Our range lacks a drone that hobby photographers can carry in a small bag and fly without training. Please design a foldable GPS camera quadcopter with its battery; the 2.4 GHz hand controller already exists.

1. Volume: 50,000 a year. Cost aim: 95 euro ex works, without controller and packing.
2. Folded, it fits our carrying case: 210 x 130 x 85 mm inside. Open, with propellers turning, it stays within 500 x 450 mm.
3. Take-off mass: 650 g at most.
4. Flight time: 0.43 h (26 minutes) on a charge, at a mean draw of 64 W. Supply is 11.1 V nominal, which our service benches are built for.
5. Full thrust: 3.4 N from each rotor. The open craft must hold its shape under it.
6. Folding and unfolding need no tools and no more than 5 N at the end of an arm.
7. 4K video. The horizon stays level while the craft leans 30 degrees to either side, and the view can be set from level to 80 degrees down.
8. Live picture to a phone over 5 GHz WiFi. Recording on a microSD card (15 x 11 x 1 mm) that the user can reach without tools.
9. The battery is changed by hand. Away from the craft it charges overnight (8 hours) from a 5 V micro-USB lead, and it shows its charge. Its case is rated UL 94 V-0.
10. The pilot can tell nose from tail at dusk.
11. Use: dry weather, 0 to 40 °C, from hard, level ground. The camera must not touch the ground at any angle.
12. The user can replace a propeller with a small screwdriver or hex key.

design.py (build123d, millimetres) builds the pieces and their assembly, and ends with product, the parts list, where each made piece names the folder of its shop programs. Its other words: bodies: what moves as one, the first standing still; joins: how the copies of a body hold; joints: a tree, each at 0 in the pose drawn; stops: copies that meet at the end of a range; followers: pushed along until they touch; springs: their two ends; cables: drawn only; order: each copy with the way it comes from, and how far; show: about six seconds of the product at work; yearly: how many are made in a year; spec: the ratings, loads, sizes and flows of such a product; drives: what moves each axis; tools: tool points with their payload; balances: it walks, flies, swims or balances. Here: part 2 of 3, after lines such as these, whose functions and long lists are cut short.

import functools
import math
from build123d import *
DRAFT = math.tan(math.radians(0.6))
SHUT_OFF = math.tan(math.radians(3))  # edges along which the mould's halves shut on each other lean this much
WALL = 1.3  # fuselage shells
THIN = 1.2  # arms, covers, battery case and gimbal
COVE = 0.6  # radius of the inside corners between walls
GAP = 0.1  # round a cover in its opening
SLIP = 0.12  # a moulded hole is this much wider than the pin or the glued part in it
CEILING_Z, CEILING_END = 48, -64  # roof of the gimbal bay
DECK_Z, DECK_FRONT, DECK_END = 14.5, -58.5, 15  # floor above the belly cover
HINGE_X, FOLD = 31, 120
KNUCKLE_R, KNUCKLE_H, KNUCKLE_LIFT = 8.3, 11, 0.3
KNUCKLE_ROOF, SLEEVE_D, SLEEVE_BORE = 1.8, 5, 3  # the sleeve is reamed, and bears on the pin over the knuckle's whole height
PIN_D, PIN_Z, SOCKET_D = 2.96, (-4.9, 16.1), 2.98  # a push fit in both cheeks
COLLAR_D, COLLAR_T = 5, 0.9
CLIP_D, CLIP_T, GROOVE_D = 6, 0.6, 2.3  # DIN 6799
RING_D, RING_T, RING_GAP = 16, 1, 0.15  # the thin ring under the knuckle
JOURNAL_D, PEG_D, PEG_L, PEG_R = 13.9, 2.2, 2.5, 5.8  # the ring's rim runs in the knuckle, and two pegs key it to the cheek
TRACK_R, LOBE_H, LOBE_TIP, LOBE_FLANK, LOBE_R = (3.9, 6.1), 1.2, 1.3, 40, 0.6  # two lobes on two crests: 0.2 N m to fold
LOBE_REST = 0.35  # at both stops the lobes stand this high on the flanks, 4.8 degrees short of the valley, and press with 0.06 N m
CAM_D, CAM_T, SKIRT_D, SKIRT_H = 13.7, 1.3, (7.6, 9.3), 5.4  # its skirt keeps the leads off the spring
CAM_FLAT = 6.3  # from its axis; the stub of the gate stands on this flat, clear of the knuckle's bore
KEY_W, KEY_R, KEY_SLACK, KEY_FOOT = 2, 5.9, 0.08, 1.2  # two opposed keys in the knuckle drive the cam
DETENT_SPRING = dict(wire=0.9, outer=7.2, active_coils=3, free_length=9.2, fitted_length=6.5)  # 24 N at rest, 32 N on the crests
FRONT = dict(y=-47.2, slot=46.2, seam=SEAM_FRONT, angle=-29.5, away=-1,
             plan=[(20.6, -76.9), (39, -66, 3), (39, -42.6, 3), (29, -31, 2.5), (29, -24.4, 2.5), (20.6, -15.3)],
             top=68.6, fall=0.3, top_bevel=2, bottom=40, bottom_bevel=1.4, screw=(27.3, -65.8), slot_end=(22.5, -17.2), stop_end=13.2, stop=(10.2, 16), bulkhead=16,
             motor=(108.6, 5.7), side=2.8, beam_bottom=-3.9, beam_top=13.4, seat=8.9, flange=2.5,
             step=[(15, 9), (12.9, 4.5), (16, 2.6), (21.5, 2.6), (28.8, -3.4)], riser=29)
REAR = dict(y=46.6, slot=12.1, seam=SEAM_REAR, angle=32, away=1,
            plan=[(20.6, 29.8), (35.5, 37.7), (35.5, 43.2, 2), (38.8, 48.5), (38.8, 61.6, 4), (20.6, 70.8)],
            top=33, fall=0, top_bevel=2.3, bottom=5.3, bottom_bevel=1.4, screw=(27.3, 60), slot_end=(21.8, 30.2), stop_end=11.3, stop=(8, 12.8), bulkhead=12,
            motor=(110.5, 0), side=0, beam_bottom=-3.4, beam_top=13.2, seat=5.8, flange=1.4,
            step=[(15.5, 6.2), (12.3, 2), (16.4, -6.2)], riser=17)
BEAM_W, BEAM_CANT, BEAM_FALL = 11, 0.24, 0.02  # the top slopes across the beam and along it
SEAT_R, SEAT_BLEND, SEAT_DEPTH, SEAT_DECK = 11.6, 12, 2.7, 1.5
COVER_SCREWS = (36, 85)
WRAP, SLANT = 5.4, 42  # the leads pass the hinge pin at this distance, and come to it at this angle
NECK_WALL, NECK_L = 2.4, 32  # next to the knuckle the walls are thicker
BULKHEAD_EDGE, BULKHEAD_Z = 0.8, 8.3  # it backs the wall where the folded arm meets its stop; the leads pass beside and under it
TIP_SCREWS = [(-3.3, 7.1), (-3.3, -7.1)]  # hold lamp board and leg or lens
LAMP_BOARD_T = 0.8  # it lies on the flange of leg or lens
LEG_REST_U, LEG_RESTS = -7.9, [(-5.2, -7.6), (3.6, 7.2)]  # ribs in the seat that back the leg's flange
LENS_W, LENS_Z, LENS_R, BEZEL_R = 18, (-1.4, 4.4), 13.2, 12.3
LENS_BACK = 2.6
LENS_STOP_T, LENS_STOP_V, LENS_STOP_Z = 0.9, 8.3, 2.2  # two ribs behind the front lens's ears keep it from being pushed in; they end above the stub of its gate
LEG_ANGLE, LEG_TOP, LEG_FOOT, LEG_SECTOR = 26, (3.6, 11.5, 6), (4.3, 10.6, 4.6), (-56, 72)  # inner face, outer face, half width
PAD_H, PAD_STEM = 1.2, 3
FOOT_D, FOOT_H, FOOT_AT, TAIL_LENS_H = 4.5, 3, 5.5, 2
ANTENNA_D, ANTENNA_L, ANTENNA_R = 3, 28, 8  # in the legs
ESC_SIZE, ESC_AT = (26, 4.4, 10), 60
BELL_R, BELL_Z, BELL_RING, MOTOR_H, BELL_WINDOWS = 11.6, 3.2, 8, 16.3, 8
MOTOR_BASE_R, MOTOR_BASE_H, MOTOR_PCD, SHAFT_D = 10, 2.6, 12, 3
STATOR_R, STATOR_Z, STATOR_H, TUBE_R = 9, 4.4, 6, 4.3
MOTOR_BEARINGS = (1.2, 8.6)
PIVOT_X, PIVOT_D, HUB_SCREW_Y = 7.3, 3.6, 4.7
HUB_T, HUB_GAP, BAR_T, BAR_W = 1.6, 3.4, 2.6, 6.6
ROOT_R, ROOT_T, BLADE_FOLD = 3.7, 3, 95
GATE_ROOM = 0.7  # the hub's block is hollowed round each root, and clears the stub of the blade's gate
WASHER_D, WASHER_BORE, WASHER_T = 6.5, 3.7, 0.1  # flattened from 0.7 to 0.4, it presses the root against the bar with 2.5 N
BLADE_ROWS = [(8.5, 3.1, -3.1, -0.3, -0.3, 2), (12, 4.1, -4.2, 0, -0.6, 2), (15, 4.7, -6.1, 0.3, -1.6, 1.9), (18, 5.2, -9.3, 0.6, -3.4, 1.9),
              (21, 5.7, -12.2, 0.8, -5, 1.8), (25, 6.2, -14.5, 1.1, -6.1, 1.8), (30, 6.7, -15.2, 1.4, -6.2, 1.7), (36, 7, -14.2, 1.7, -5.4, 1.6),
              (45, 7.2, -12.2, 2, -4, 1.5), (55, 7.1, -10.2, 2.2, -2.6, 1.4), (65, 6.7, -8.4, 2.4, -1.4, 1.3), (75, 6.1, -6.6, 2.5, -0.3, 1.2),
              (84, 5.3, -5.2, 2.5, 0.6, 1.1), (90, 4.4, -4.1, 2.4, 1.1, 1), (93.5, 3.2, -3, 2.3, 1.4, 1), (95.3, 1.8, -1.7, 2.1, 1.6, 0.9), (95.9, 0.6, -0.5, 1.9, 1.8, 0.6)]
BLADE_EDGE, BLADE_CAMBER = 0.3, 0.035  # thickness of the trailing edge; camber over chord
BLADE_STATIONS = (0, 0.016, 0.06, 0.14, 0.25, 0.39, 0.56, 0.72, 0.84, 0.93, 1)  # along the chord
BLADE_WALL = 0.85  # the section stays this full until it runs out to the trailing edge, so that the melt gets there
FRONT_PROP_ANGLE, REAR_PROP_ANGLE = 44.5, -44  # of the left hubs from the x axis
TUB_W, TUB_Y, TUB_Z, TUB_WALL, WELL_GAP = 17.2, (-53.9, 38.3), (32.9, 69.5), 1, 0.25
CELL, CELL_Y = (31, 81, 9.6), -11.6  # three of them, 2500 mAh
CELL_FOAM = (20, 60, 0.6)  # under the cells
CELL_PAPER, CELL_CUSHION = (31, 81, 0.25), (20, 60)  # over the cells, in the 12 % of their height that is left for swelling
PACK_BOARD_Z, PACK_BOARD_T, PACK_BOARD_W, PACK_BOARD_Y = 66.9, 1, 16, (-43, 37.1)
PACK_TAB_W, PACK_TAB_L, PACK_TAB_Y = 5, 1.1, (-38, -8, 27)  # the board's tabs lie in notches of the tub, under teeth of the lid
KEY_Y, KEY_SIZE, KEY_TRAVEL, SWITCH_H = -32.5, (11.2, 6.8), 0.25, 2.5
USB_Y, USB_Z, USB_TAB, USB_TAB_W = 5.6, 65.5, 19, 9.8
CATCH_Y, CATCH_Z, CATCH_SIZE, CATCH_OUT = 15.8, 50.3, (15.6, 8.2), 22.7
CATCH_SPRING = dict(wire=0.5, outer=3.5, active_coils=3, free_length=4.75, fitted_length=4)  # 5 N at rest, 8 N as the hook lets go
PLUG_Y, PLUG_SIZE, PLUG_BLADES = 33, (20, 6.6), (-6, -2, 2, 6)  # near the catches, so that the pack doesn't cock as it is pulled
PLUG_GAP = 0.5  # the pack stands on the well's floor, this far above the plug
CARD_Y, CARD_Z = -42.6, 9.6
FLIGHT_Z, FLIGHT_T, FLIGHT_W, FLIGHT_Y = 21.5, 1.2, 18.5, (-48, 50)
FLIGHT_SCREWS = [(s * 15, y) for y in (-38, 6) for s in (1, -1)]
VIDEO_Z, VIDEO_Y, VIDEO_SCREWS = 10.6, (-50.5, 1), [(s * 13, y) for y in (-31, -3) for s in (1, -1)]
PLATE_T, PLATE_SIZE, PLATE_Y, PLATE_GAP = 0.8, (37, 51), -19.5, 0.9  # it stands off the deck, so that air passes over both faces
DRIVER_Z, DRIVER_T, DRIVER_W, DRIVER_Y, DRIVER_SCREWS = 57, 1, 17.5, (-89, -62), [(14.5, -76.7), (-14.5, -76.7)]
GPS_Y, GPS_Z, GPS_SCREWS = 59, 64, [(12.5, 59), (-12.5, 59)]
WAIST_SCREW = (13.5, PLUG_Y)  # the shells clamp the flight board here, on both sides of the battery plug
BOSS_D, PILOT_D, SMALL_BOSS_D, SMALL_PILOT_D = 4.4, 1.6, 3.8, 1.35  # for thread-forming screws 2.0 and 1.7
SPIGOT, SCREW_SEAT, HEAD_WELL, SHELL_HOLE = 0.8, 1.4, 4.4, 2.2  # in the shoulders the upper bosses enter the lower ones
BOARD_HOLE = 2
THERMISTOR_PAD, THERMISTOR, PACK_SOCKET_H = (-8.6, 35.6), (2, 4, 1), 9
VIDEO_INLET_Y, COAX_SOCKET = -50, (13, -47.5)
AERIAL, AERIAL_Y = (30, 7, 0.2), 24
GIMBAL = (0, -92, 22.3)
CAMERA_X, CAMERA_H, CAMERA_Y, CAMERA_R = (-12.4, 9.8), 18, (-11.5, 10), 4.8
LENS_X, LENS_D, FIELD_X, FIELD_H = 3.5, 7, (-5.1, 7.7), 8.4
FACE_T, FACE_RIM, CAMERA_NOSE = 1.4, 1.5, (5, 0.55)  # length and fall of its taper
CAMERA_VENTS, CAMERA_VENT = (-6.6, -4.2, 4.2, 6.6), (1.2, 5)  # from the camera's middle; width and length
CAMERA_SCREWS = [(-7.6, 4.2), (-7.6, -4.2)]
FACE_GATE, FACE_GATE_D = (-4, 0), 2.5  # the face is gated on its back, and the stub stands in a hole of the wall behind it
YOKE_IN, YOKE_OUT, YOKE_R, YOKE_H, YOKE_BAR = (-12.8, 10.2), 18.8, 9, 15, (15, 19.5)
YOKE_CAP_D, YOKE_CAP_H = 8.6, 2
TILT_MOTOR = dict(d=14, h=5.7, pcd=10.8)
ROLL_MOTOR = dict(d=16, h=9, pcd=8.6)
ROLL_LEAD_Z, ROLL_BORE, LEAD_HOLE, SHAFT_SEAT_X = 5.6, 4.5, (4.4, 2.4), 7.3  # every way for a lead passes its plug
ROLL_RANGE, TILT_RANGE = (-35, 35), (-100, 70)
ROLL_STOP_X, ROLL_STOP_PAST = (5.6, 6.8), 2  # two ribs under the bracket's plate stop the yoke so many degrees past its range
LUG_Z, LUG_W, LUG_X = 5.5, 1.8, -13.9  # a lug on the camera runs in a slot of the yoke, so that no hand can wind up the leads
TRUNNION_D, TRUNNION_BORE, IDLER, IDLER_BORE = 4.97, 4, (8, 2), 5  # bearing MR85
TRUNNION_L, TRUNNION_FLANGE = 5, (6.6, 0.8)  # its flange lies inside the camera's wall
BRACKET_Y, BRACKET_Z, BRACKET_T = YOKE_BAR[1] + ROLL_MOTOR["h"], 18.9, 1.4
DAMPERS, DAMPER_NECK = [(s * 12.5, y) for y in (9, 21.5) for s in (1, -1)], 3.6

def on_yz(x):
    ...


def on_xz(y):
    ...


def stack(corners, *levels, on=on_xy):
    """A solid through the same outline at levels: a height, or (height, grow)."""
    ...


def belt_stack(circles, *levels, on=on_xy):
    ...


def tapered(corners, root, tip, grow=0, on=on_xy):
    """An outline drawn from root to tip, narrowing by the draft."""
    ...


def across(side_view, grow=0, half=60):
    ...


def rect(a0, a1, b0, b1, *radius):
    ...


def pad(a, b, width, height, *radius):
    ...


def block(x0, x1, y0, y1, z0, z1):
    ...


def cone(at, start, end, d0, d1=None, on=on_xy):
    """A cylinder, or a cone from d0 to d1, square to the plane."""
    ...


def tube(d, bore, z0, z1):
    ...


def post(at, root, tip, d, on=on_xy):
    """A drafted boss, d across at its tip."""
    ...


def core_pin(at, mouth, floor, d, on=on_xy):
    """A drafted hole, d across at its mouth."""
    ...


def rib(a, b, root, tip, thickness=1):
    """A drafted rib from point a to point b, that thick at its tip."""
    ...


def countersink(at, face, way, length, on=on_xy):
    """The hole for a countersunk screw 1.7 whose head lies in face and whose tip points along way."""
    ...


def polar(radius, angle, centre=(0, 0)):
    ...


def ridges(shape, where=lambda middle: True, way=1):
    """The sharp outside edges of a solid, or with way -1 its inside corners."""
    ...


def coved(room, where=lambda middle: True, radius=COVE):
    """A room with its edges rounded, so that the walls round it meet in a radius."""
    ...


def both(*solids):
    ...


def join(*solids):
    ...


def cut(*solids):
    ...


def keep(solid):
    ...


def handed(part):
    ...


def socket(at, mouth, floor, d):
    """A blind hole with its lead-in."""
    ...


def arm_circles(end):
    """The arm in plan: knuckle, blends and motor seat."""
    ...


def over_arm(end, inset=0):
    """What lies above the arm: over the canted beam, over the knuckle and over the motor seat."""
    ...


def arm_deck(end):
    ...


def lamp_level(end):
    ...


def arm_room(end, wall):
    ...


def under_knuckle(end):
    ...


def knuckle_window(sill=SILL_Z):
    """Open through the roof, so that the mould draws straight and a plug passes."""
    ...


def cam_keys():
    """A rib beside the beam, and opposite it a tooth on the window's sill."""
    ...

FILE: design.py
def lead_line(u):
    """The leads cross the neck on this line, from their lane to the far side of the pin."""
    return u, u * math.tan(math.radians(SLANT)) - WRAP / math.cos(math.radians(SLANT))


def phase_slot(end):
    """The motor's three leads come up to its base through this slot."""
    angle = 180 + math.degrees(math.atan2(end["motor"][1] - end["side"], SEAT_R))
    return Location((*end["motor"], 0), angle) * stack(rect(8.6, 12.8, -2.7, 2.7, 0.8), (arm_deck(end) - SEAT_DECK - 0.5, 0), (end["seat"] + 0.5, 0.1))


def cover_screws(end):
    return [(u, end["side"] - BEAM_W / 2 + 3.2) for u in COVER_SCREWS]


def tip_screws(end):
    return [(end["motor"][0] + u, end["motor"][1] + v) for u, v in TIP_SCREWS]


def motor_screws(centre=(0, 0)):
    return [polar(MOTOR_PCD / 2, angle, centre) for angle in (60, 180, 300)]


def leg_sector(bottom, top, grow=0, lean=DRAFT):
    return stack([(0, 0)] + [polar(20, angle) for angle in (LEG_SECTOR[0], 8, LEG_SECTOR[1])], (bottom, grow + lean * (top - bottom)), (top, grow))


def leg_opening():
    return leg_sector(FRONT["beam_bottom"] - 1, LENS_Z[0], GAP, SHUT_OFF)


def lens_opening():
    half, (low, high) = LENS_W / 2 + GAP, LENS_Z
    foot, head = half + SHUT_OFF * (high - 1.5 - low + 3), half - SHUT_OFF * 1.6
    return stack([(-foot, low - 3), (foot, low - 3), (head, high + GAP, 1.6), (-head, high + GAP, 1.6)], 3, lambda v, z: 14 - SHUT_OFF * z, on=on_yz)


def lens_stops():
    """They hang from the motor's deck, and their tips lead the lens's ears in."""
    face, root = LENS_BACK - GAP, arm_deck(FRONT) - 0.5
    levels = [(LENS_STOP_Z, -0.2), (LENS_STOP_Z + 0.4, 0), (root, DRAFT * (root - LENS_STOP_Z))]
    return [stack(rect(face - LENS_STOP_T, face, s * LENS_STOP_V, s * (SEAT_R - THIN + 0.2)), *levels) for s in (1, -1)]


def arm(end):
    bottom, at, deck = end["beam_bottom"], end["motor"], arm_deck(end)
    with BuildPart() as part:
        add(belt_stack(arm_circles(end), (bottom, 0), (19, -DRAFT * (19 - bottom))))
        cut(*over_arm(end), under_knuckle(end), cone(at, deck, 15, 2 * MOTOR_BASE_R + 0.3, 2 * MOTOR_BASE_R + 0.5))
        if end is FRONT:
            with Locations(at):
                bezel = cone((0, 0), LENS_Z[0], 5.2, 2 * BEZEL_R, 2 * BEZEL_R - 0.2).fuse(cone((0, 0), 5.2, 6.4, 2 * BEZEL_R - 0.2, 2 * SEAT_R - 0.6))
                add((bezel & stack([(-10.3, -2), (10.3, -2), (10.1, 6.4, 2.5), (-10.1, 6.4, 2.5)], 0, 16, on=on_yz)).cut(cone((0, 0), -3, 8, 2 * SEAT_R - 1.4)))
                cut(lens_opening(), leg_opening())
        cut(coved(arm_room(end, THIN), lambda p: p.Z > bottom and p.X > KNUCKLE_R + 0.7), phase_slot(end))
        u, half = end["bulkhead"], (BEAM_W - THIN) / 2
        lining = [tapered(rect(3, length, end["side"] - half, end["side"] + half), 17, low, DRAFT * (17 - low)) for length, low in ((NECK_L, THIN + GAP), (end["riser"] - 2 * GAP, 0))]
        neck_room = coved(arm_room(end, NECK_WALL), lambda p: p.Z > bottom and KNUCKLE_R + 0.7 < p.X < ESC_AT + 10 and (p.X > NECK_L or p.Y < end["side"] - BEAM_W / 2 + NECK_WALL + 0.5))
        join(*[solid.cut(*over_arm(end, THIN / 2), neck_room) for solid in lining])
        add(post((0, 0), KNUCKLE_H - 0.5, 0, 2 * KNUCKLE_R - 0.7))
        cut(coved(core_pin((0, 0), 0, KNUCKLE_H - KNUCKLE_ROOF, JOURNAL_D + 0.2), lambda p: p.Z > 1))
        mouth = rect(4, KNUCKLE_R, end["side"] - BEAM_W / 2 + NECK_WALL + 0.2, 1.7)
        cut(rib(lead_line(4), lead_line(10), -1, KNUCKLE_H - NECK_WALL - 0.1, 1.6), tapered(mouth, -1, KNUCKLE_H - NECK_WALL - 0.1))
        join(post((0, 0), KNUCKLE_H - 0.5, 0, SLEEVE_D - 0.1), *cam_keys())
        cut(knuckle_window(), socket((0, 0), KNUCKLE_H, -1, SLEEVE_BORE))
        join(*[rib((u, end["side"] - half), (u, end["side"] + edge), 17, tip, THIN).cut(*over_arm(end, 0.5)) for edge, tip in ((half, BULKHEAD_Z), (BULKHEAD_EDGE, THIN + GAP))])
        for u, v in cover_screws(end):
            roof = end["beam_top"] - BEAM_FALL * u
            add(tapered([(u - 1.9, v - 2.6), (u + 1.9, v - 2.6), (u + 1.9, v + 1.9, 1.8), (u - 1.9, v + 1.9, 1.8)], roof + 1.2, bottom + THIN, 0.15).cut(over_arm(end, 0.5)[0]))
            cut(core_pin((u, v), bottom + THIN, roof - 2, SMALL_PILOT_D))
        for spot, (u, v) in zip(tip_screws(end), TIP_SCREWS):
            tip = lamp_level(end) + LAMP_BOARD_T
            join(post(spot, deck - 0.5, tip, SMALL_BOSS_D), rib(spot, (at[0] + u * 1.36, at[1] + v * 1.36), deck - 0.5, tip, 2.4))
            cut(core_pin(spot, tip, deck + 0.1, SMALL_PILOT_D))
        if end is FRONT:
            with Locations(at):
                join(*[rib((LEG_REST_U, a), (LEG_REST_U, b), deck - 0.5, lamp_level(end), THIN) for a, b in LEG_RESTS], *lens_stops())
        cut(*[cone(spot, deck - 2, deck + 1, 2.2) for spot in motor_screws(at)], cone(at, deck - 2, deck + 1, 6))
    return part.part


def arm_cover(end):
    bottom, riser, inner = end["beam_bottom"], end["riser"], end["side"] - BEAM_W / 2
    side_view = [(KNUCKLE_R, 0), (riser, 0), (riser + 0.2, bottom), (120, bottom), (120, bottom + THIN), (riser + THIN + 0.2, bottom + THIN), (riser + THIN, THIN), (KNUCKLE_R, THIN)]
    with BuildPart() as cover:
        add(stack(side_view, -10, 10, on=on_xz))
        edge = [(0, NECK_WALL + GAP), (riser, NECK_WALL + GAP), (riser, THIN + GAP), (end["motor"][0], THIN + GAP)]
        keep(tapered([(u, inner + v) for u, v in edge] + [(u, inner + BEAM_W - v) for u, v in edge[::-1]], bottom - 0.1, 2))
        cut(cone(end["motor"], bottom - 1, 3, 2 * (SEAT_R - THIN + GAP)), *[countersink(at, bottom, 1, 2) for at in cover_screws(end)])
    return cover.part


@functools.cache
def make_front_right_arm():
    return arm(FRONT)


def make_front_left_arm():
    return handed(make_front_right_arm())


@functools.cache
def make_rear_left_arm():
    return arm(REAR)


def make_rear_right_arm():
    return handed(make_rear_left_arm())


def make_front_right_cover():
    return arm_cover(FRONT)


def make_front_left_cover():
    return handed(arm_cover(FRONT))


def make_rear_left_cover():
    return arm_cover(REAR)


def make_rear_right_cover():
    return handed(arm_cover(REAR))


def on_track(x):
    """Sections square to a radius, whose sizes hold in the middle of the track; between them a flank winds like a screw."""
    return lambda a, z: Vector(x, a * x / (sum(TRACK_R) / 2), z)


def flank(height):
    """How far a lobe's flank lies from its middle, at this height above its tip."""
    return LOBE_TIP / 2 + height / math.tan(math.radians(LOBE_FLANK))


def make_detent_cam():
    """z = 0 is the underside of its disc; the lobes lie along x."""
    lobe = stack([(-flank(0), -LOBE_H, LOBE_R), (flank(0), -LOBE_H, LOBE_R), (flank(LOBE_H + 0.1), 0.1), (-flank(LOBE_H + 0.1), 0.1)], 3, 7, on=on_track)
    with BuildPart() as cam:
        with BuildSketch():
            Circle(CAM_D / 2)
            Rectangle(2 * CAM_FLAT, CAM_D + 1, mode=Mode.INTERSECT)
            Circle(SLEEVE_D / 2 + 0.1, mode=Mode.SUBTRACT)
            with Locations((0, KEY_R + 0.8), (0, -KEY_R - 0.8)):
                Rectangle(KEY_W + KEY_SLACK, 2, mode=Mode.SUBTRACT)
        extrude(amount=CAM_T)
        add(post((0, 0), CAM_T, CAM_T + SKIRT_H, SKIRT_D[1]).cut(cone((0, 0), CAM_T, CAM_T + SKIRT_H, SKIRT_D[0] - 0.12, SKIRT_D[0])))
        cut(cone((0, 0), CAM_T, CAM_T - 0.3, SLEEVE_D + 0.5, SLEEVE_D + 0.2))
        with PolarLocations(0, 2):
            add(lobe & tube(2 * TRACK_R[1] - 0.3, 2 * TRACK_R[0], -2, 1))
    return cam.part

def make_detent_ring():
    """z = 0 is the top of its flange; crests and pegs lie along x, the way the folded arm points."""
    side_view = [(-flank(-LOBE_REST - 0.1), -0.1), (-flank(LOBE_H - LOBE_REST), LOBE_H, LOBE_R), (-3, LOBE_H), (-3, -0.1)]
    slope = stack(side_view, 3, 7, on=on_track).rotate(Axis.Z, FOLD / 2)
    crest = stack([(0, 0), polar(10, -35), polar(10, 35)], 0, LOBE_H).fuse(slope, slope.mirror(Plane.XZ))
    with BuildPart() as ring:
        add(tube(RING_D, SLEEVE_BORE + 0.1, -RING_T, 0))
        with BuildSketch(Plane.XZ):
            Polygon((TRACK_R[1], 0), (JOURNAL_D / 2, 0), (JOURNAL_D / 2, LOBE_H - 0.3), (JOURNAL_D / 2 - 0.3, LOBE_H), (TRACK_R[1], LOBE_H), align=None)
        revolve(axis=Axis.Z)
        with PolarLocations(0, 2):
            add(crest & tube(2 * TRACK_R[1] + 0.4, 2 * TRACK_R[0], -1, 2))
        with PolarLocations(PEG_R, 2):
            join(cone((0, 0), -RING_T, 0.3 - RING_T - PEG_L, PEG_D), cone((0, 0), 0.3 - RING_T - PEG_L, -RING_T - PEG_L, PEG_D, PEG_D - 0.6))
    return ring.part


CLIP_Z = -RING_GAP - RING_T - CLIP_T
GROOVE_Z = (CLIP_Z, CLIP_Z + CLIP_T + 0.05)


def pin_profile():
    """The hinge pin as headed, before its groove is rolled."""
    r, collar, top, blend, (foot, tip) = PIN_D / 2, COLLAR_D / 2, KNUCKLE_H + COLLAR_T, 0.2, PIN_Z
    return [(0, foot), (r - 0.3, foot), (r, foot + 0.3), (r, KNUCKLE_H - blend), (r + blend, KNUCKLE_H), (collar - blend, KNUCKLE_H), (collar, KNUCKLE_H + blend),
            (collar, top - blend), (collar - blend, top), (r + blend, top), (r, top + blend), (r, tip - 0.3), (r - 0.3, tip), (0, tip)]


def make_hinge_pin():
    with BuildPart() as pin:
        with BuildSketch(Plane.XZ):
            Polygon(*pin_profile(), align=None)
        revolve(axis=Axis.Z)
        cut(tube(COLLAR_D, GROOVE_D, *GROOVE_Z))
    return pin.part


def coil(spring):
    with BuildPart() as tube:
        with BuildSketch():
            Circle(spring["outer"] / 2)
            Circle(spring["outer"] / 2 - spring["wire"], mode=Mode.SUBTRACT)
        extrude(amount=spring["fitted_length"])
    return tube.part


def make_detent_spring():
    return coil(DETENT_SPRING)


def make_catch_spring():
    return coil(CATCH_SPRING)


# Legs and lamps: their origin is on the motor's axis

LEG_END = PAD_H - FRONT["slot"] - KNUCKLE_LIFT


def leg_section(sizes, z, inset=0):
    """Flat toward the craft and round outside, like the seat above it."""
    inner, outer, half = sizes[0] + inset, sizes[1] - inset, sizes[2] - inset
    r = max(1.3 - inset, 0.4)
    a = math.degrees(math.asin((half - r) / (outer - r)))
    c = polar(outer - r, a)[0]
    points = [(inner, -half + r), polar(r, 225, (inner + r, -half + r)), (inner + r, -half), (c, -half), polar(r, -45 - a / 2, (c, -half + r)), polar(outer, -a), (outer, 0)]
    p = [Vector(x, y, z) for x, y in points + [(x, -y) for x, y in points[-2::-1]]]
    arcs = [Edge.make_three_point_arc(*p[k:k + 3]) for k in (0, 3, 5, 7, 10)]
    return Wire([arcs[0], Edge.make_line(p[2], p[3]), *arcs[1:4], Edge.make_line(p[9], p[10]), arcs[4], Edge.make_line(p[12], p[0])])


def leg_body(inset, top):
    return Solid.make_loft([leg_section(LEG_TOP, top, inset), leg_section(LEG_FOOT, LEG_END + inset, inset)], ruled=True).rotate(Axis.Z, LEG_ANGLE)


def pad_place():
    return polar((LEG_FOOT[0] + LEG_FOOT[1]) / 2, LEG_ANGLE)


@functools.cache
def make_right_leg():
    bottom = FRONT["beam_bottom"]
    with BuildPart() as leg:
        add(cone((0, 0), bottom, LENS_Z[0], 2 * SEAT_R))
        keep(leg_sector(bottom - 1, 0))
        add(cone((0, 0), bottom, lamp_level(FRONT), 2 * (SEAT_R - THIN - GAP)))
        add(leg_body(0, bottom))
        cut(leg_body(THIN + 0.1, lamp_level(FRONT) + 0.1), cone(pad_place(), LEG_END - 1, LEG_END + 2, PAD_STEM), *[countersink(at, bottom, 1, 3) for at in TIP_SCREWS])
    return leg.part


def make_left_leg():
    return handed(make_right_leg())


def make_leg_pad():
    with BuildPart() as sole:
        add(Solid.make_loft([leg_section(LEG_FOOT, PAD_H, 0.1), leg_section(LEG_FOOT, 0, 0.6)], ruled=True))
        at, floor = ((LEG_FOOT[0] + LEG_FOOT[1]) / 2, 0), PAD_H + THIN + 0.1
        join(cone(at, PAD_H, floor, PAD_STEM), cone(at, floor, floor + 1.6, PAD_STEM + 0.7, PAD_STEM - 0.6))  # its barb catches behind the leg's floor
    return sole.part


def lens_pocket(reach=8):
    """It thins the middle of the front lens from behind."""
    return cone((0, 0), -reach, reach, 2 * (LENS_R - 2)) & stack(rect(-6, 6, -reach, reach), *[(x, SHUT_OFF * (LENS_R - 2 - x)) for x in (0, 14)], on=on_yz)


def make_front_lens():
    low, high = LENS_Z
    window = stack(rect(-LENS_W / 2, LENS_W / 2, low, high, 1.6), (LENS_BACK, 0), (15, -0.15), on=on_yz)
    with BuildPart() as lens:
        with BuildSketch(Plane.XZ):
            Polygon((SEAT_R - 2.5, low), (LENS_R - 0.6, low), (LENS_R, low + 0.6), (LENS_R, high - 0.6), (LENS_R - 0.6, high), (SEAT_R - 2.5, high), align=None)
        revolve(axis=Axis.Z)
        keep(window)
        ears = cone((0, 0), low, high, 2 * (SEAT_R - THIN - 0.15)).cut(cone((0, 0), low, high, 2 * (SEAT_R - 2.5)))  # behind the seat's wall
        add(ears & stack(rect(-11, 11, low + 0.5, high - 0.5), (LENS_BACK, 0), (12, -0.1), on=on_yz))
        cut(lens_pocket())
    return lens.part


def make_rear_lens():
    """z = 0 lies against the underside of the seat."""
    rim = SEAT_R - THIN - GAP
    with BuildPart() as lens:
        with BuildSketch(Plane.XZ):
            Polygon((0, -TAIL_LENS_H), (rim - 0.3, -TAIL_LENS_H), (rim + 0.6, -1), (rim + 0.6, 0), (rim, 0), (rim - 0.1, 1), (rim - 1.2, 1),
                    (rim - 1.3, THIN - TAIL_LENS_H), (0, THIN - TAIL_LENS_H), align=None)
        revolve(axis=Axis.Z)
        for at in TIP_SCREWS:
            add(post(at, -1.2, REAR["flange"], 4.2))
            cut(countersink(at, -TAIL_LENS_H, 1, 4))
    return lens.part


# Propellers

def hub_screws():
    return [(0, s * HUB_SCREW_Y) for s in (1, -1)]


def make_hub():
    with BuildPart() as hub:
        add(belt_stack([(PIVOT_X, 0, BAR_W / 2), (0, HUB_SCREW_Y, 2.5), (-PIVOT_X, 0, BAR_W / 2), (0, -HUB_SCREW_Y, 2.5)], (0, 0), (HUB_T, -0.05)))
        add(tapered(pad(0, 0, 2 * (PIVOT_X - ROOT_R) - 0.5, 5.3, 1), HUB_T, HUB_T + HUB_GAP))
        cut(*[post((s * PIVOT_X, 0), HUB_T + HUB_GAP, HUB_T, 2 * (ROOT_R + GATE_ROOM)) for s in (1, -1)])
        cut(cone((0, 0), 0, 6, SHAFT_D + SLIP), cone((0, 0), 0, 0.3, SHAFT_D + 0.7, SHAFT_D + SLIP), *[cone(at, 0, HUB_T, 2.2) for at in hub_screws()])
        cut(*[countersink((s * PIVOT_X, 0), 0, 1, 2) for s in (1, -1)])
    return hub.part


def make_hub_bar():
    """z = 0 is its underside; the blades turn on its two bosses."""
    with BuildPart() as bar:
        add(belt_stack([(PIVOT_X, 0, BAR_W / 2), (-PIVOT_X, 0, BAR_W / 2)], (0, 0), (BAR_T - 0.5, -0.05), (BAR_T, -0.5)))
        for s in (1, -1):
            add(post((s * PIVOT_X, 0), 0, -HUB_GAP, PIVOT_D - 0.07))
            cut(cone((s * PIVOT_X, 0), -HUB_GAP, BAR_T, SMALL_PILOT_D), cone((s * PIVOT_X, 0), BAR_T - 0.6, BAR_T, 2))
        cut(cone((0, 0), 0, BAR_T, SHAFT_D + SLIP), *[cone(at, 0, BAR_T, 4.2) for at in hub_screws()])
    return bar.part


def blade_line(row, side):
    """Points from the round nose to the trailing edge: of the back (side 1) or the face (-1)."""
    radius, y0, y1, z0, z1, thickness = row
    points = []
    for t in BLADE_STATIONS:
        swell = 2.6 * math.sqrt(t) * (1 - t)  # thickest at a third of the chord
        camber = 4 * BLADE_CAMBER * (y0 - y1) * t * (1 - t)
        wall = min(BLADE_WALL, thickness) if t > 1 / 3 else 0
        half = (BLADE_EDGE if t == 1 else wall + (thickness - wall) * swell) / 2
        points.append(Vector(radius - PIVOT_X, y0 + (y1 - y0) * t, z0 + (z1 - z0) * t + camber + side * half))
    return points


@functools.cache
def blade_foil():
    sections = []
    for row in BLADE_ROWS:
        points = blade_line(row, -1)[:0:-1] + blade_line(row, 1)
        sections.append(Wire([Edge.make_spline(points, parameters=list(range(len(points)))), Edge.make_line(points[-1], points[0])]))
    return Solid.make_loft(sections)


@functools.cache
def make_blade_a():
    """Turns anticlockwise seen from above; its origin is the middle of the pivot."""
    with BuildPart() as blade:
        add(blade_foil())
        Cylinder(ROOT_R, ROOT_T)
        add(belt_stack([(4.3, 0, 2.3), (1, 0, 3)], (0, 0), (ROOT_T / 2, 0)))  # the loop on the root
        cut(cone((4.6, 0), 0.7, 2, 2.4), cone((0, 0), -2, 2, PIVOT_D + SLIP))
    return blade.part


def make_blade_b():
    return handed(make_blade_a())


# Gimbal

def yoke_side():
    """An arm of the yoke seen from the side."""
    half, back, blend = YOKE_H / 2, YOKE_BAR[1], 4
    y = math.sqrt((YOKE_R + blend + 0.02) ** 2 - (half + blend) ** 2)
    return [(0, 0, YOKE_R), (y, -half - blend, -blend), (back - 2, -half + 2, 2), (back - 2, half - 2, 2), (y, half + blend, -blend)]


def yoke_gap(front=-12, back=YOKE_BAR[0]):
    """The room between the yoke's arms, which opens forward by the draft."""
    sides = lambda y: [(YOKE_IN[0] + DRAFT * (y - YOKE_BAR[1]), y), (YOKE_IN[1] - DRAFT * (y - YOKE_BAR[1]), y)]
    return stack(sides(front) + sides(back)[::-1], -30, 30)


def yoke_floor(way):
    return YOKE_IN[way > 0] + way * (WALL + 0.1)


def lug_slot():
    """Its ends lie one degree past the tilt range."""
    low, high = TILT_RANGE[0] - 1 + math.degrees(math.atan2(LUG_Z, LUG_W)), TILT_RANGE[1] + 1 + 90
    sector = stack([(0, 0)] + [polar(20, 180 - low - (high - low) * k / 3) for k in range(4)], -12, -15, on=on_yz)
    return sector & cone((0, 0), -12, -15, 2 * (YOKE_R - THIN - 0.1), on=on_yz).cut(cone((0, 0), -12, -15, 2 * LUG_Z - 0.4, on=on_yz))


def lug_way():
    """The groove through which the lug enters its slot."""
    return stack(rect(LUG_X - 0.15, -12, LUG_Z - 0.15, LUG_Z + LUG_W + 0.15), (-40, 40 * DRAFT), (-1, 0), on=on_xz)


def pair(pcd, upright):
    return [(0, s * pcd / 2) if upright else (s * pcd / 2, 0) for s in (1, -1)]


@functools.cache
def make_yoke():
    web = YOKE_BAR[1] - WALL
    with BuildPart() as yoke:
        for way, inside in zip((-1, 1), YOKE_IN):
            rim = way * (YOKE_OUT - THIN)
            add(belt_stack(yoke_side(), (inside - way * 0.2, 0), (rim, -0.1), on=on_yz))
            cut(coved(belt_stack(yoke_side(), (yoke_floor(way), -THIN - 0.1), (rim, -THIN), on=on_yz), lambda p: abs(p.X - yoke_floor(way)) < 0.1))
        cut(yoke_gap(back=25))
        add(tapered(rect(YOKE_IN[0] - 1, YOKE_IN[1] + 1, -YOKE_H / 2 + 0.3, YOKE_H / 2 - 0.3), *YOKE_BAR, on=on_xz) & yoke_gap(back=25))
        channel = tapered(rect(YOKE_IN[0] - 1, YOKE_IN[1] + 1, -YOKE_H / 2 + 1.3, YOKE_H / 2 - 1.3), YOKE_BAR[0], web, on=on_xz)
        cut(coved(channel, lambda p: p.Y > web - 0.1 and abs(p.Z) > 1, COVE / 2) & yoke_gap(back=25))  # a larger radius would meet the heads of the roll screws
        add(post((0, 0), yoke_floor(-1), yoke_floor(-1) - IDLER[1], IDLER[0] + 2, on_yz))
        cut(cone((0, 0), yoke_floor(-1), -20, IDLER[0] + SLIP, on=on_yz), cone((0, 0), -10, -20, IDLER[0] - 0.9, on=on_yz), cone((0, 0), 9, 13, 4, on=on_yz))
        cut(lug_slot(), lug_way())
        floor = yoke_floor(1)
        seat = cone((0, 0), floor, floor + 1.6, 2 * YOKE_R - 1.6, on=on_yz).cut(cone((0, 0), floor, floor + 1.6, TILT_MOTOR["d"] + SLIP, on=on_yz),
                                                                              cone((0, 0), floor + 1.3, floor + 1.6, TILT_MOTOR["d"] + SLIP, TILT_MOTOR["d"] + 0.7, on_yz),
                                                                              block(floor, floor + 2, 5, 10, -1.2, 1.2))
        join(seat, *[cone(at, floor, floor + 1.2, 1.48, 1.35, on_yz) for at in pair(TILT_MOTOR["pcd"], False)])  # the tilt motor is glued in, and two pegs clock it
        for way, inside in zip((-1, 1), YOKE_IN):
            cut(stack(rect(12, web - 0.1, -LEAD_HOLE[0] / 2, LEAD_HOLE[0] / 2, 0.8), inside - way, inside + way * 2, on=on_yz))  # for the leads
        cut(cone((0, 0), web - 1, 21, ROLL_BORE, on=on_xz), *[cone(at, web - 1, 21, 1.8, on=on_xz) for at in pair(ROLL_MOTOR["pcd"], True)])
    return yoke.part


def yoke_cover(way):
    rim = way * (YOKE_OUT - THIN)
    with BuildPart() as cover:
        add(belt_stack(yoke_side(), (rim, -0.1), (rim + way * 0.4, -0.15), (way * YOKE_OUT, -1.1), on=on_yz))
        lip = belt_stack(yoke_side(), (rim, -THIN - 0.05), (rim - way, -THIN - 0.1), on=on_yz).cut(block(-30, 30, -12, 11, -12, 12))
        add(lip.cut(stack(rect(5, YOKE_BAR[1] - 2.3, -YOKE_H / 2 + 2.3, YOKE_H / 2 - 2.3), -30, 30, on=on_yz)))
        if way < 0:
            add(cone((0, 0), -YOKE_OUT + 0.2, -YOKE_OUT - YOKE_CAP_H, YOKE_CAP_D + 0.2, YOKE_CAP_D, on_yz))
            chamfer(cover.edges().group_by(Axis.X)[0], 0.5)
            cut(cone((0, 0), rim, -YOKE_OUT - YOKE_CAP_H + 1, YOKE_CAP_D - 2, YOKE_CAP_D - 2.2, on_yz))
    return cover.part


def make_motor_side_cover():
    return yoke_cover(1)


def make_idler_side_cover():
    return yoke_cover(-1)


def camera_outline():
    return rect(*CAMERA_X, -CAMERA_H / 2, CAMERA_H / 2, CAMERA_R)


def camera_half(way, inset=0):
    end = CAMERA_Y[way > 0]
    depth = inset + (FACE_T if way < 0 and inset else 0)
    length, fall = CAMERA_NOSE if way < 0 else (inset + 0.5, 0.45)
    return stack(camera_outline(), (-way * bool(inset), -inset), (end - way * length, -inset - 0.2), (end - way * depth, -inset - fall), on=on_xz)


def camera_seats():
    """The trunnion's seat, and the seat of the tilt motor's shaft with its flat."""
    return [cone((0, 0), -14, -10, TRUNNION_D + SLIP, on=on_yz).rotate(Axis.X, 45), cone((0, 0), SHAFT_SEAT_X - 0.5, 11, SHAFT_D + SLIP, on=on_yz).rotate(Axis.X, 45).cut(block(6, 12, 1 + SLIP / 2, 3, -2, 2))]


def camera_vents():
    (width, length), back = CAMERA_VENT, CAMERA_Y[1]
    levels = [(y, SHUT_OFF * (y - back + length / 2)) for y in (back + 1, back - length)]
    return [stack(pad(sum(CAMERA_X) / 2 + x, CAMERA_H / 2, width, 3.4), *levels, on=on_xz) for x in CAMERA_VENTS]


def make_camera_front():
    face = CAMERA_Y[0] + FACE_T
    with BuildPart() as shell:
        join(camera_half(-1), tapered(rect(LUG_X, CAMERA_X[0] + 1.6, LUG_Z, LUG_Z + LUG_W), 0, -LUG_W, on=on_xz))
        cut(camera_half(-1, 1.1), stack(camera_outline(), (CAMERA_Y[0] - 0.1, -FACE_RIM), (face, -FACE_RIM - 0.03), on=on_xz))
        cut(*camera_seats())
        cut(cone((LENS_X, 0), -12, -8, LENS_D + 0.2, on=on_xz), cone(FACE_GATE, -12, -8, FACE_GATE_D, on=on_xz), *[countersink(at, face, 1, 2, on_xz) for at in CAMERA_SCREWS])
    return shell.part


def make_camera_back():
    with BuildPart() as shell:
        add(camera_half(1))
        cut(camera_half(1, 1.1))
        collar = cone((0, 0), CAMERA_X[1] - 0.6, CAMERA_X[1] + 0.3, 5.6, on=on_yz).rotate(Axis.X, 135) & block(0, 12, 0, 4, -4, 4)
        join(collar, tapered(rect(SHAFT_SEAT_X, CAMERA_X[1] - 0.6, -2.6, 2.6), CAMERA_Y[1] - 0.8, 0, DRAFT * CAMERA_Y[1], on_xz))  # they lengthen the tilt shaft's seat
        cut(*camera_seats(), *camera_vents())
        for at in CAMERA_SCREWS:
            add(post(at, CAMERA_Y[1] - 0.6, CAMERA_Y[0] + FACE_T + 1.1, SMALL_BOSS_D - 0.3, on_xz))
            cut(core_pin(at, CAMERA_Y[0] + FACE_T + 1.1, -3, SMALL_PILOT_D, on_xz))
        join(*[tapered(pad(LENS_X - 1, z, 7, 1.1), CAMERA_Y[1] - 0.6, 4.5, on=on_xz) for z in (-4, 4)])  # the sensor board lies on these
    return shell.part


def make_camera_face():
    with BuildPart() as face:
        add(stack(camera_outline(), (CAMERA_Y[0], -FACE_RIM - 0.12), (CAMERA_Y[0] + FACE_T, -FACE_RIM - 0.1), on=on_xz))
        with BuildSketch(Plane.XZ.offset(-CAMERA_Y[0])):
            with Locations((sum(FIELD_X) / 2, 0)):
                SlotOverall(FIELD_X[1] - FIELD_X[0], FIELD_H)
        extrude(amount=-0.3, mode=Mode.SUBTRACT)
        cut(cone((LENS_X, 0), -12, -8, LENS_D + 0.2, on=on_xz))
    return face.part


def make_trunnion():
    """The hollow pin of the tilt axis; z = 0 is under its flange."""
    r, bore, (flange, t) = TRUNNION_D / 2, TRUNNION_BORE / 2, TRUNNION_FLANGE
    with BuildPart() as pin:
        with BuildSketch(Plane.XZ):
            Polygon((bore, -t), (flange / 2, -t), (flange / 2, 0), (r, 0), (r, TRUNNION_L - 0.2), (r - 0.2, TRUNNION_L), (bore + 0.15, TRUNNION_L), (bore, TRUNNION_L - 0.15), align=None)
        revolve(axis=Axis.Z)
    return pin.part


def bracket_holes():
    holes = [((0, 0), ROLL_BORE)] + [(at, 1.8) for at in pair(ROLL_MOTOR["pcd"], False)]
    return [cone(at, BRACKET_Y - 1, BRACKET_Y + 4, d, on=on_xz) for at, d in holes] + [stack(pad(0, ROLL_LEAD_Z, *LEAD_HOLE, 1), BRACKET_Y - 1, BRACKET_Y + 4, on=on_xz)]


def roll_stop():
    """The left rib; the yoke's top lies flat against its slanted edge."""
    (inner, outer), turn, root, top = ROLL_STOP_X, math.radians(ROLL_RANGE[1] + ROLL_STOP_PAST), BRACKET_Y + 0.5, BRACKET_Z + 0.5
    edge = lambda x: YOKE_H / 2 / math.cos(turn) + x * math.tan(turn)
    return tapered([(inner, edge(inner), 0.3), (outer, edge(outer)), (outer, top), (inner, top)], root, YOKE_BAR[0], DRAFT * (root - YOKE_BAR[0]), on_xz)


@functools.cache
def make_gimbal_bracket():
    back, top = BRACKET_Y + BRACKET_T, BRACKET_Z + BRACKET_T
    with BuildPart() as bracket:
        add(stack([(-16.5, 5, 3.5), (16.5, 5, 3.5), (16.5, 25.5, 2), (11, back + 0.3), (-11, back + 0.3), (-16.5, 25.5, 2)], BRACKET_Z, top))
        leg = stack([(-10.8, BRACKET_Z + 0.5), (-8.6, -8, 7), (8.6, -8, 7), (10.8, BRACKET_Z + 0.5)], BRACKET_Y, back + 1, on=on_xz)
        add(leg.cut(across([(back + DRAFT * -12, -12), (back + DRAFT * 22, 22), (40, 22), (40, -12)])))
        for x in (-8.6, 8.6):
            add(stack([(BRACKET_Y + 0.5, 7), (BRACKET_Y + 0.5, BRACKET_Z + 0.5), (BRACKET_Y - 1.6, BRACKET_Z + 0.5), (BRACKET_Y - 1.3, 10)], x - 0.6, x + 0.6, on=on_yz))
        join(*both(roll_stop()))
        fillet(ridges(bracket.part, lambda p: abs(p.X) < ROLL_STOP_X[1] + 0.5 and BRACKET_Z - 0.5 < p.Z and p.Y < BRACKET_Y - 2, way=-1), COVE)
        cut(*bracket_holes(), *[cone(at, BRACKET_Z - 1, top + 1, DAMPER_NECK) for at in DAMPERS], stack(pad(0, 15, 9, 11, 2), BRACKET_Z - 1, top + 1))
    return bracket.part


# Bare boards and the heat plate

def board(corners, thickness, *holes):
    """holes: each a diameter and its places."""
    with BuildPart() as part:
        add(stack(corners, 0, thickness))
        for d, places in holes:
            with Locations(*places):
                Hole(d / 2)
    return part.part


def board_tab(y, width, tip):
    return [(PACK_BOARD_W, y - width / 2, 0.5), (tip, y - width / 2, 0.4), (tip, y + width / 2, 0.4), (PACK_BOARD_W, y + width / 2, 0.5)]


def pack_outline(tabs=PACK_TAB_Y):
    front, rear = PACK_BOARD_Y
    side = [board_tab(y, PACK_TAB_W, PACK_BOARD_W + PACK_TAB_L) for y in tabs]
    left, right = ([(PACK_BOARD_W, front, 1.5), *sum(sorted(side + more), []), (PACK_BOARD_W, rear, 1.5)] for more in ([board_tab(USB_Y, USB_TAB_W, USB_TAB)], []))
    return left + [(-x, y, r) for x, y, r in right[::-1]]


FLIGHT_HOLES = [(BOARD_HOLE, FLIGHT_SCREWS), (SHELL_HOLE, [(s * WAIST_SCREW[0], WAIST_SCREW[1]) for s in (1, -1)])]
FLIGHT_OUTLINE = rect(-FLIGHT_W, FLIGHT_W, *FLIGHT_Y, 2)
DRIVER_OUTLINE = rect(-DRIVER_W, DRIVER_W, *DRIVER_Y, 2)
LAMP_OUTLINE = [(-6.3, -7.6, 0.8), (-3.3, -9.5, 1), (1.2, -9.5, 0.8), (1.2, 9.5, 0.8), (-3.3, 9.5, 1), (-6.3, 7.6, 0.8)]


def make_flight_board():
    return board(FLIGHT_OUTLINE, FLIGHT_T, *FLIGHT_HOLES)


def make_gimbal_board():
    return board(DRIVER_OUTLINE, DRIVER_T, (BOARD_HOLE, DRIVER_SCREWS))


def make_battery_board():
    return board(pack_outline(), PACK_BOARD_T)


def make_front_lamp_board():
    return board(LAMP_OUTLINE, LAMP_BOARD_T, (BOARD_HOLE, TIP_SCREWS))


def make_rear_lamp_board():
    return board(LAMP_OUTLINE, LAMP_BOARD_T, (BOARD_HOLE, TIP_SCREWS))


PLATE_R, PLATE_HOLE = 2, 2


def make_heat_plate():
    return board(pad(0, 0, *PLATE_SIZE, PLATE_R), PLATE_T, (PLATE_HOLE, [(x, y - PLATE_Y) for x, y in VIDEO_SCREWS]))


# Bought: rotor motor

def revolved(*points):
    with BuildPart() as part:
        with BuildSketch(Plane.XZ):
            Polygon(*points, align=None)
        revolve(axis=Axis.Z)
    return part.part


def make_motor_base():
    with BuildPart() as base:
        join(cone((0, 0), 0, MOTOR_BASE_H, 2 * MOTOR_BASE_R), cone((0, 0), 0, MOTOR_BEARINGS[1] + 3, 2 * TUBE_R))
        cut(cone((0, 0), 0, 12, 5.6), cone((0, 0), 0, MOTOR_BEARINGS[0] + 3, 7), cone((0, 0), MOTOR_BEARINGS[1], 12, 7))
        cut(*[cone(at, 0, MOTOR_BASE_H, 2) for at in motor_screws()], block(-11, -8, -4.6, 4.6, 0, 3))
    return base.part


def make_motor_stator():
    with BuildPart() as stator:
        add(tube(2 * TUBE_R + 1.4, 2 * TUBE_R, STATOR_Z, STATOR_Z + STATOR_H))
        coil_and_tooth = stack(pad(0, STATOR_Z + STATOR_H / 2 + 0.7, 1, STATOR_H + 3, 0.4), (4.8, 0.3), (8.2, 0.9), on=on_yz).fuse(
            tube(2 * STATOR_R, 2 * STATOR_R - 1.9, STATOR_Z, STATOR_Z + STATOR_H) & block(0, 10, -1.8, 1.8, 0, 20))
        with PolarLocations(0, 12):
            add(coil_and_tooth)
    return stator.part


def make_motor_bearing():
    return revolved((SHAFT_D / 2 + 0.02, 0), (3.5, 0), (3.5, 3), (SHAFT_D / 2 + 0.02, 3))


def make_motor_bell():
    ring, r = BELL_Z + BELL_RING, SHAFT_D / 2
    with BuildPart() as bell:
        add(revolved((0, 0.2), (r, 0.2), (r, MOTOR_BEARINGS[1] + 3.1), (2.2, MOTOR_BEARINGS[1] + 3.1), (2.2, 13.7), (6.2, 13.7), (7, 14.3), (9.3, 14), (9.3, ring), (10.7, ring), (10.7, BELL_Z),
                     (BELL_R, BELL_Z), (BELL_R, ring - 0.1), (BELL_R - 0.15, ring), (BELL_R, ring + 0.1), (BELL_R, ring + 2.6), (10.4, MOTOR_H - 1.3), (7.4, MOTOR_H - 0.4), (7.2, MOTOR_H),
                     (r, MOTOR_H), (r, MOTOR_H + 5.7), (r - 0.3, MOTOR_H + 6), (0, MOTOR_H + 6)))
        with PolarLocations(0, BELL_WINDOWS, 22.5):
            cut(stack([(9.8, -2.7, 0.8), (13, -4.6), (13, 4.6), (9.8, 2.7, 0.8)], ring + 0.9, 17), stack(pad(0, ring + 2, 4.8, 2.1, 0.4), 8, 10.5, on=on_yz))
        cut(*[cone(at, 13, MOTOR_H, 2) for at in hub_screws()])
    return bell.part


def make_motor_magnets():
    with BuildPart() as magnets:
        add(tube(21.4, 2 * STATOR_R + 0.5, STATOR_Z - 0.3, STATOR_Z + STATOR_H + 0.3))
        with PolarLocations(STATOR_R + 0.4, 14):
            Box(1.6, 0.8, 30, mode=Mode.SUBTRACT)
    return magnets.part


def make_motor_clip():
    return revolved((SHAFT_D / 2, 0.6), (2.5, 0.6), (2.5, 1.1), (SHAFT_D / 2, 1.1))


# Bought: gimbal motors, along z from their mounting face

def gimbal_stator(motor, bore):
    with BuildPart() as stator:
        join(cone((0, 0), 0, 1.8, motor["d"]), cone((0, 0), 1.8, motor["h"] - 2.2, motor["d"] - 3))
        cut(cone((0, 0), 0, 10, bore), *[cone(at, 0, 2.2, 1.6) for at in pair(motor["pcd"], False)])
    return stator.part


def gimbal_rotor(motor):
    r, h = motor["d"] / 2, motor["h"]
    return revolved((0, h - 2), (r - 1.3, h - 2), (r - 1.3, 2), (r, 2), (r, h - 0.3), (r - 0.3, h), (0, h))


def make_tilt_stator():
    return gimbal_stator(TILT_MOTOR, SHAFT_D + 0.05)


def make_tilt_rotor():
    with BuildPart() as rotor:
        join(gimbal_rotor(TILT_MOTOR), cone((0, 0), SHAFT_SEAT_X - yoke_floor(1), 4, SHAFT_D))
        cut(block(1, 2, -2, 2, -5, -1.5))  # the flat that drives the camera
    return rotor.part


def make_roll_stator():
    return gimbal_stator(ROLL_MOTOR, ROLL_BORE + 1.05)


def make_roll_rotor():
    with BuildPart() as rotor:
        join(gimbal_rotor(ROLL_MOTOR), cone((0, 0), 0.3, 8, ROLL_BORE + 1))
        cut(cone((0, 0), 0, 10, ROLL_BORE), *[cone(at, 6, 10, 1.6) for at in pair(ROLL_MOTOR["pcd"], True)])
    return rotor.part

def make_idler_outer():
    return revolved((3.3, 0), (IDLER[0] / 2, 0), (IDLER[0] / 2, IDLER[1]), (3.3, IDLER[1]))


def make_idler_inner():
    return revolved((IDLER_BORE / 2, 0), (3.27, 0), (3.27, IDLER[1]), (IDLER_BORE / 2, IDLER[1]))


def make_damper():
    """z = 0 is the top of the gimbal bracket."""
    neck, high = DAMPER_NECK / 2, CEILING_Z - GIMBAL[2] - BRACKET_Z - BRACKET_T
    with BuildPart() as damper:
        with BuildSketch(Plane.XZ):
            with BuildLine():
                Polyline((2.7, 0), (neck, 0), (neck, -BRACKET_T), (2.3, -BRACKET_T), (1.6, -BRACKET_T - 1.1), (0.9, -BRACKET_T - 1.1), (0.9, 0.7), (2, 0.9))
                ThreePointArc((2, 0.9), (2.7, high / 2), (2, high - 0.9))
                Polyline((2, high - 0.9), (0.9, high - 0.7), (0.9, high + WALL + 1.1), (1.6, high + WALL + 1.1), (2.3, high + WALL), (neck, high + WALL), (neck, high), (2.7, high))
                ThreePointArc((2.7, high), (3.7, high / 2), (2.7, 0))
            make_face()
        revolve(axis=Axis.Z)
    return damper.part


def make_camera_module():
    with BuildPart() as module:
        join(block(-4.5, 7.1, 3.5, 4.5, -6, 6), block(LENS_X - 3.6, LENS_X + 3.6, -2, 3.5, -4.1, 4.1), cone((LENS_X, 0), -2, CAMERA_Y[0] + FACE_T + 1.1, LENS_D + 0.4, on=on_xz),
             cone((LENS_X, 0), -2, CAMERA_Y[0] + 0.4, LENS_D, on=on_xz))
        cut(cone((LENS_X, 0), CAMERA_Y[0] + 0.4, CAMERA_Y[0] + 1.6, LENS_D - 1.2, on=on_xz))
    return module.part


def make_camera_lens():
    with BuildPart() as lens:
        with BuildSketch(Plane.XZ):
            with BuildLine():
                Polyline((0, 1.2), (0, 0), (LENS_D / 2 - 0.6, 0), (LENS_D / 2 - 0.6, 0.5))
                RadiusArc((LENS_D / 2 - 0.6, 0.5), (0, 1.2), -6.4)
            make_face()
        revolve(axis=Axis.Z)
    return lens.part


# Bought: electrics

def slab(size, radius):
    with BuildPart() as part:
        Box(*size, align=(Align.CENTER, Align.CENTER, Align.MIN))
        fillet(part.edges().filter_by(Axis.Y if size[1] > size[0] else Axis.X), radius)
    return part.part


def make_cell():
    return slab(CELL, 1.5)


def sheet(*size):
    with BuildPart() as part:
        Box(*size, align=(Align.CENTER, Align.CENTER, Align.MIN))
    return part.part


def make_cell_foam():
    return sheet(*CELL_FOAM)


def make_cell_paper():
    return sheet(*CELL_PAPER)


def make_cell_cushion():
    return sheet(*CELL_CUSHION, PACK_BOARD_Z - CELLS_TOP - CELL_PAPER[2])


def make_thermistor():
    return slab(THERMISTOR, 0.3)


def make_aerial():
    return sheet(*AERIAL)


def make_speed_controller():
    return slab(ESC_SIZE, 1.2)


def make_battery_plug():
    """It stands on the flight board, and its four blades reach into the battery."""
    top = TUB_Z[0] - PLUG_GAP - FLIGHT_Z - FLIGHT_T
    with BuildPart() as plug:
        add(stack(pad(0, 0, *PLUG_SIZE, 0.8), 0, top))
        join(*[stack([(-1.5, top), (1.5, top), (1.5, top + 6), (0.7, top + 7), (-0.7, top + 7), (-1.5, top + 6)], x - 0.3, x + 0.3, on=on_yz) for x in PLUG_BLADES])
    return plug.part


def make_battery_socket():
    """Funnels lead the blades to contact springs, which float."""
    half_widths = [(0.9, 0), (0.6, 0.8), (0.6, 2.4), (0.32, 3.4), (0.32, 4), (0.6, 5), (0.6, 7.6)]
    with BuildPart() as part:
        join(stack(pad(0, 0, PLUG_SIZE[0] - 2.2, PLUG_SIZE[1] - 1.6, 0.5), 0, TUB_WALL), stack(pad(0, 0, *PLUG_SIZE, 0.5), TUB_WALL, PACK_SOCKET_H))
        cut(*[stack([(x + w, z) for w, z in half_widths] + [(x - w, z) for w, z in half_widths[::-1]], -2, 2, on=on_xz) for x in PLUG_BLADES])
    return part.part


def make_switch_body():
    with BuildPart() as body:
        Box(5.2, 5.2, 1.5, align=(Align.CENTER, Align.CENTER, Align.MIN))
        cut(cone((0, 0), 0.8, 2, 2.1))
    return body.part


def make_switch_plunger():
    return revolved((0, 0.8 + KEY_TRAVEL), (1, 0.8 + KEY_TRAVEL), (1, SWITCH_H), (0, SWITCH_H))


def make_gps_module():
    with BuildPart() as module:
        join(stack(pad(0, 0, 30, 26, 2), 0, 1), stack(pad(0, 0, 18, 18, 1.5), 1, 5), block(-8, 8, -8, 8, -2.4, 0), block(-4.5, 4.5, -12.5, -9, -3, 0))
        cut(*[cone((x, 0), -1, 2, 2) for x, _ in GPS_SCREWS])
    return module.part


def make_shield_foil():
    with BuildPart() as foil:
        Box(19, 17, 0.15, align=(Align.CENTER, Align.CENTER, Align.MAX))
    return foil.part


def make_video_module():
    top = DECK_Z - PLATE_GAP - PLATE_T - VIDEO_Z
    with BuildPart() as module:
        join(stack(rect(-18.8, 17, *VIDEO_Y, 1.5), 0, 1), block(-9, 9, -30, -4, 1, top), *[cone(at, 1, top, 3.6) for at in VIDEO_SCREWS])
        join(block(-19.2, -6, CARD_Y - 7, CARD_Y + 7, -1.8, 0), *[block(x0, x1, VIDEO_INLET_Y, VIDEO_INLET_Y + 3.5, 1, 3) for x0, x1 in ((-11, -5), (-4, 4))],
             *both(cone(COAX_SOCKET, 1, 2.4, 2)))  # card holder and sockets
        cut(block(-21, -7, CARD_Y - 5.7, CARD_Y + 5.7, CARD_Z - VIDEO_Z - 0.55, CARD_Z - VIDEO_Z + 0.55), *[cone(at, -1, 5, 2) for at in VIDEO_SCREWS])
    return module.part


def make_antenna():
    return revolved((0, 0), (ANTENNA_D / 2, 0), (ANTENNA_D / 2, ANTENNA_L), (0, ANTENNA_L))


def make_foot():
    with BuildPart() as foot:
        Cone(FOOT_D / 2 - 0.4, FOOT_D / 2, FOOT_H, align=(Align.CENTER, Align.CENTER, Align.MAX))
        fillet(foot.edges().group_by(Axis.Z)[0], 1.2)
    return foot.part


# Bought: fasteners

def make_blade_washer():
    r, rise = WASHER_D / 2, HUB_GAP - ROOT_T - WASHER_T + 0.05
    bow = (r ** 2 + rise ** 2) / (2 * rise)
    with BuildPart() as washer:
        add(cone((0, rise - bow), -r - 1, r + 1, 2 * (bow + WASHER_T), on=on_yz).cut(cone((0, rise - bow), -r - 1, r + 1, 2 * bow, on=on_yz)))
        keep(tube(WASHER_D, WASHER_BORE, -1, 1))
    return washer.part


def screw(d, length, head_d, head_h, kind="pan", point=0.3):
    with BuildPart() as part:
        r, rim = d / 2, head_d / 2
        shank = [(0, -length), (max(r - point, 0.2), -length), (r, point - length)]
        if kind == "countersunk":
            add(revolved(*shank, (r, r - rim), (rim, 0), (0, 0)))
        else:
            add(revolved(*shank, (r, 0), (rim, 0), (rim, head_h * (0.9 if kind == "cap" else 0.55)), (rim * (0.92 if kind == "cap" else 0.65), head_h), (0, head_h)))
        with BuildSketch(Plane.XY.offset(head_h)):
            if kind == "cap":
                RegularPolygon(0.75, 6, major_radius=False)
            else:
                Rectangle(d, 0.4)
                Rectangle(0.4, d)
        extrude(amount=-max(head_h / 2, 0.4), mode=Mode.SUBTRACT)
    return part.part


def make_shell_screw():
    return screw(2, 8, 3.8, 1.66, point=1.6)


def make_board_screw():
    return screw(1.7, 5, 3.2, 1.41, point=1.36)


def make_video_screw():
    return screw(1.7, 8, 3.2, 1.41, point=1.36)


def make_cover_screw():
    return screw(1.7, 6, 3.4, 0, "countersunk", 0.6)


def make_lens_screw():
    return screw(1.7, 8, 3.4, 0, "countersunk", 0.6)


def make_motor_screw():
    return screw(2, 4, 4, 1.6)


def make_pin_clip():
    """Its mouth opens toward -y."""
    with BuildPart() as clip:
        with BuildSketch():
            Circle(CLIP_D / 2)
            Circle(GROOVE_D / 2, mode=Mode.SUBTRACT)
            Polygon((-0.97, 0), (-0.97, -0.9), (-1.6, -3), (1.6, -3), (0.97, -0.9), (0.97, 0), align=None, mode=Mode.SUBTRACT)
            with Locations(polar(1.2, 35), polar(1.2, 145)):
                Circle(0.7, mode=Mode.SUBTRACT)
        extrude(amount=CLIP_T)
    return clip.part


def make_hub_screw():
    return screw(2, 4, 3.8, 2, "cap")


def make_roll_screw():
    return screw(1.6, 3, 3.2, 1.3, point=0.2)


# Places

class Limb:
    """One of the four arms, with the frames of its hinge, motor and propeller."""

    def __init__(self, number, name, end, side):
        self.number, self.name, self.end, self.side = number, name, end, side
        self.hand = side * end["away"]  # 1: drawn as it is, with a propeller that turns anticlockwise
        self.angle = end["angle"] if side > 0 else 180 - end["angle"]
        self.frame = Location((side * HINGE_X, end["y"], end["slot"] + KNUCKLE_LIFT), self.angle)
        self.ring = self.frame * Rot(0, 0, -self.hand * FOLD)
        self.tip = self.at(*end["motor"], 0)
        self.motor = self.at(*end["motor"], arm_deck(end))
        self.hub_angle = side * (FRONT_PROP_ANGLE if end is FRONT else REAR_PROP_ANGLE)
        self.rotor = Location(self.motor.position, self.hub_angle)
        self.hub = self.rotor * Pos(0, 0, MOTOR_H)
        self.blades = [self.hub * Rot(0, 0, turn) * Pos(PIVOT_X, 0, HUB_T + HUB_GAP - ROOT_T / 2) for turn in (0, 180)]

    def at(self, u, v, z):
        return self.frame * Pos(u, self.hand * v, z)


LIMBS = [Limb(1, "front right", FRONT, -1), Limb(2, "front left", FRONT, 1), Limb(3, "rear left", REAR, 1), Limb(4, "rear right", REAR, -1)]
FRONTS, REARS = LIMBS[:2], LIMBS[2:]
UP, REARWARD, FORWARD, LEFTWARD = Rot(180, 0, 0), Rot(90, 0, 0), Rot(-90, 0, 0), Rot(0, -90, 0)  # the way a piece's -z points
HEAD = Pos(*GIMBAL)
TILT_PLACE = HEAD * Location(Plane((yoke_floor(1), 0, 0), x_dir=(0, 1, 0), z_dir=(1, 0, 0)))
ROLL_PLACE = HEAD * Pos(0, BRACKET_Y, 0) * REARWARD
IDLER_PLACE = HEAD * Pos(yoke_floor(-1), 0, 0) * LEFTWARD
CATCH_PLACES = [Location((0, CATCH_Y, CATCH_Z), turn) for turn in (0, 180)]
CELL_Z = TUB_Z[0] + TUB_WALL + CELL_FOAM[2]
CELLS_TOP, CELLS_END = CELL_Z + 3 * CELL[2], CELL_Y + CELL[1] / 2
PACK_TOP = PACK_BOARD_Z + PACK_BOARD_T
THERMISTOR_PLACE = Pos(THERMISTOR_PAD[0], CELLS_END, CELL_Z + 1.5 * CELL[2]) * FORWARD  # on the middle cell, beside its tab


def esc_place(limb):
    return limb.at(ESC_AT, limb.end["side"] - 1.7, limb.end["beam_bottom"] + THIN)


def antenna_place(limb):
    u, v = polar(ANTENNA_R, LEG_ANGLE, FRONT["motor"])
    return limb.at(u, v, LEG_END + 5)
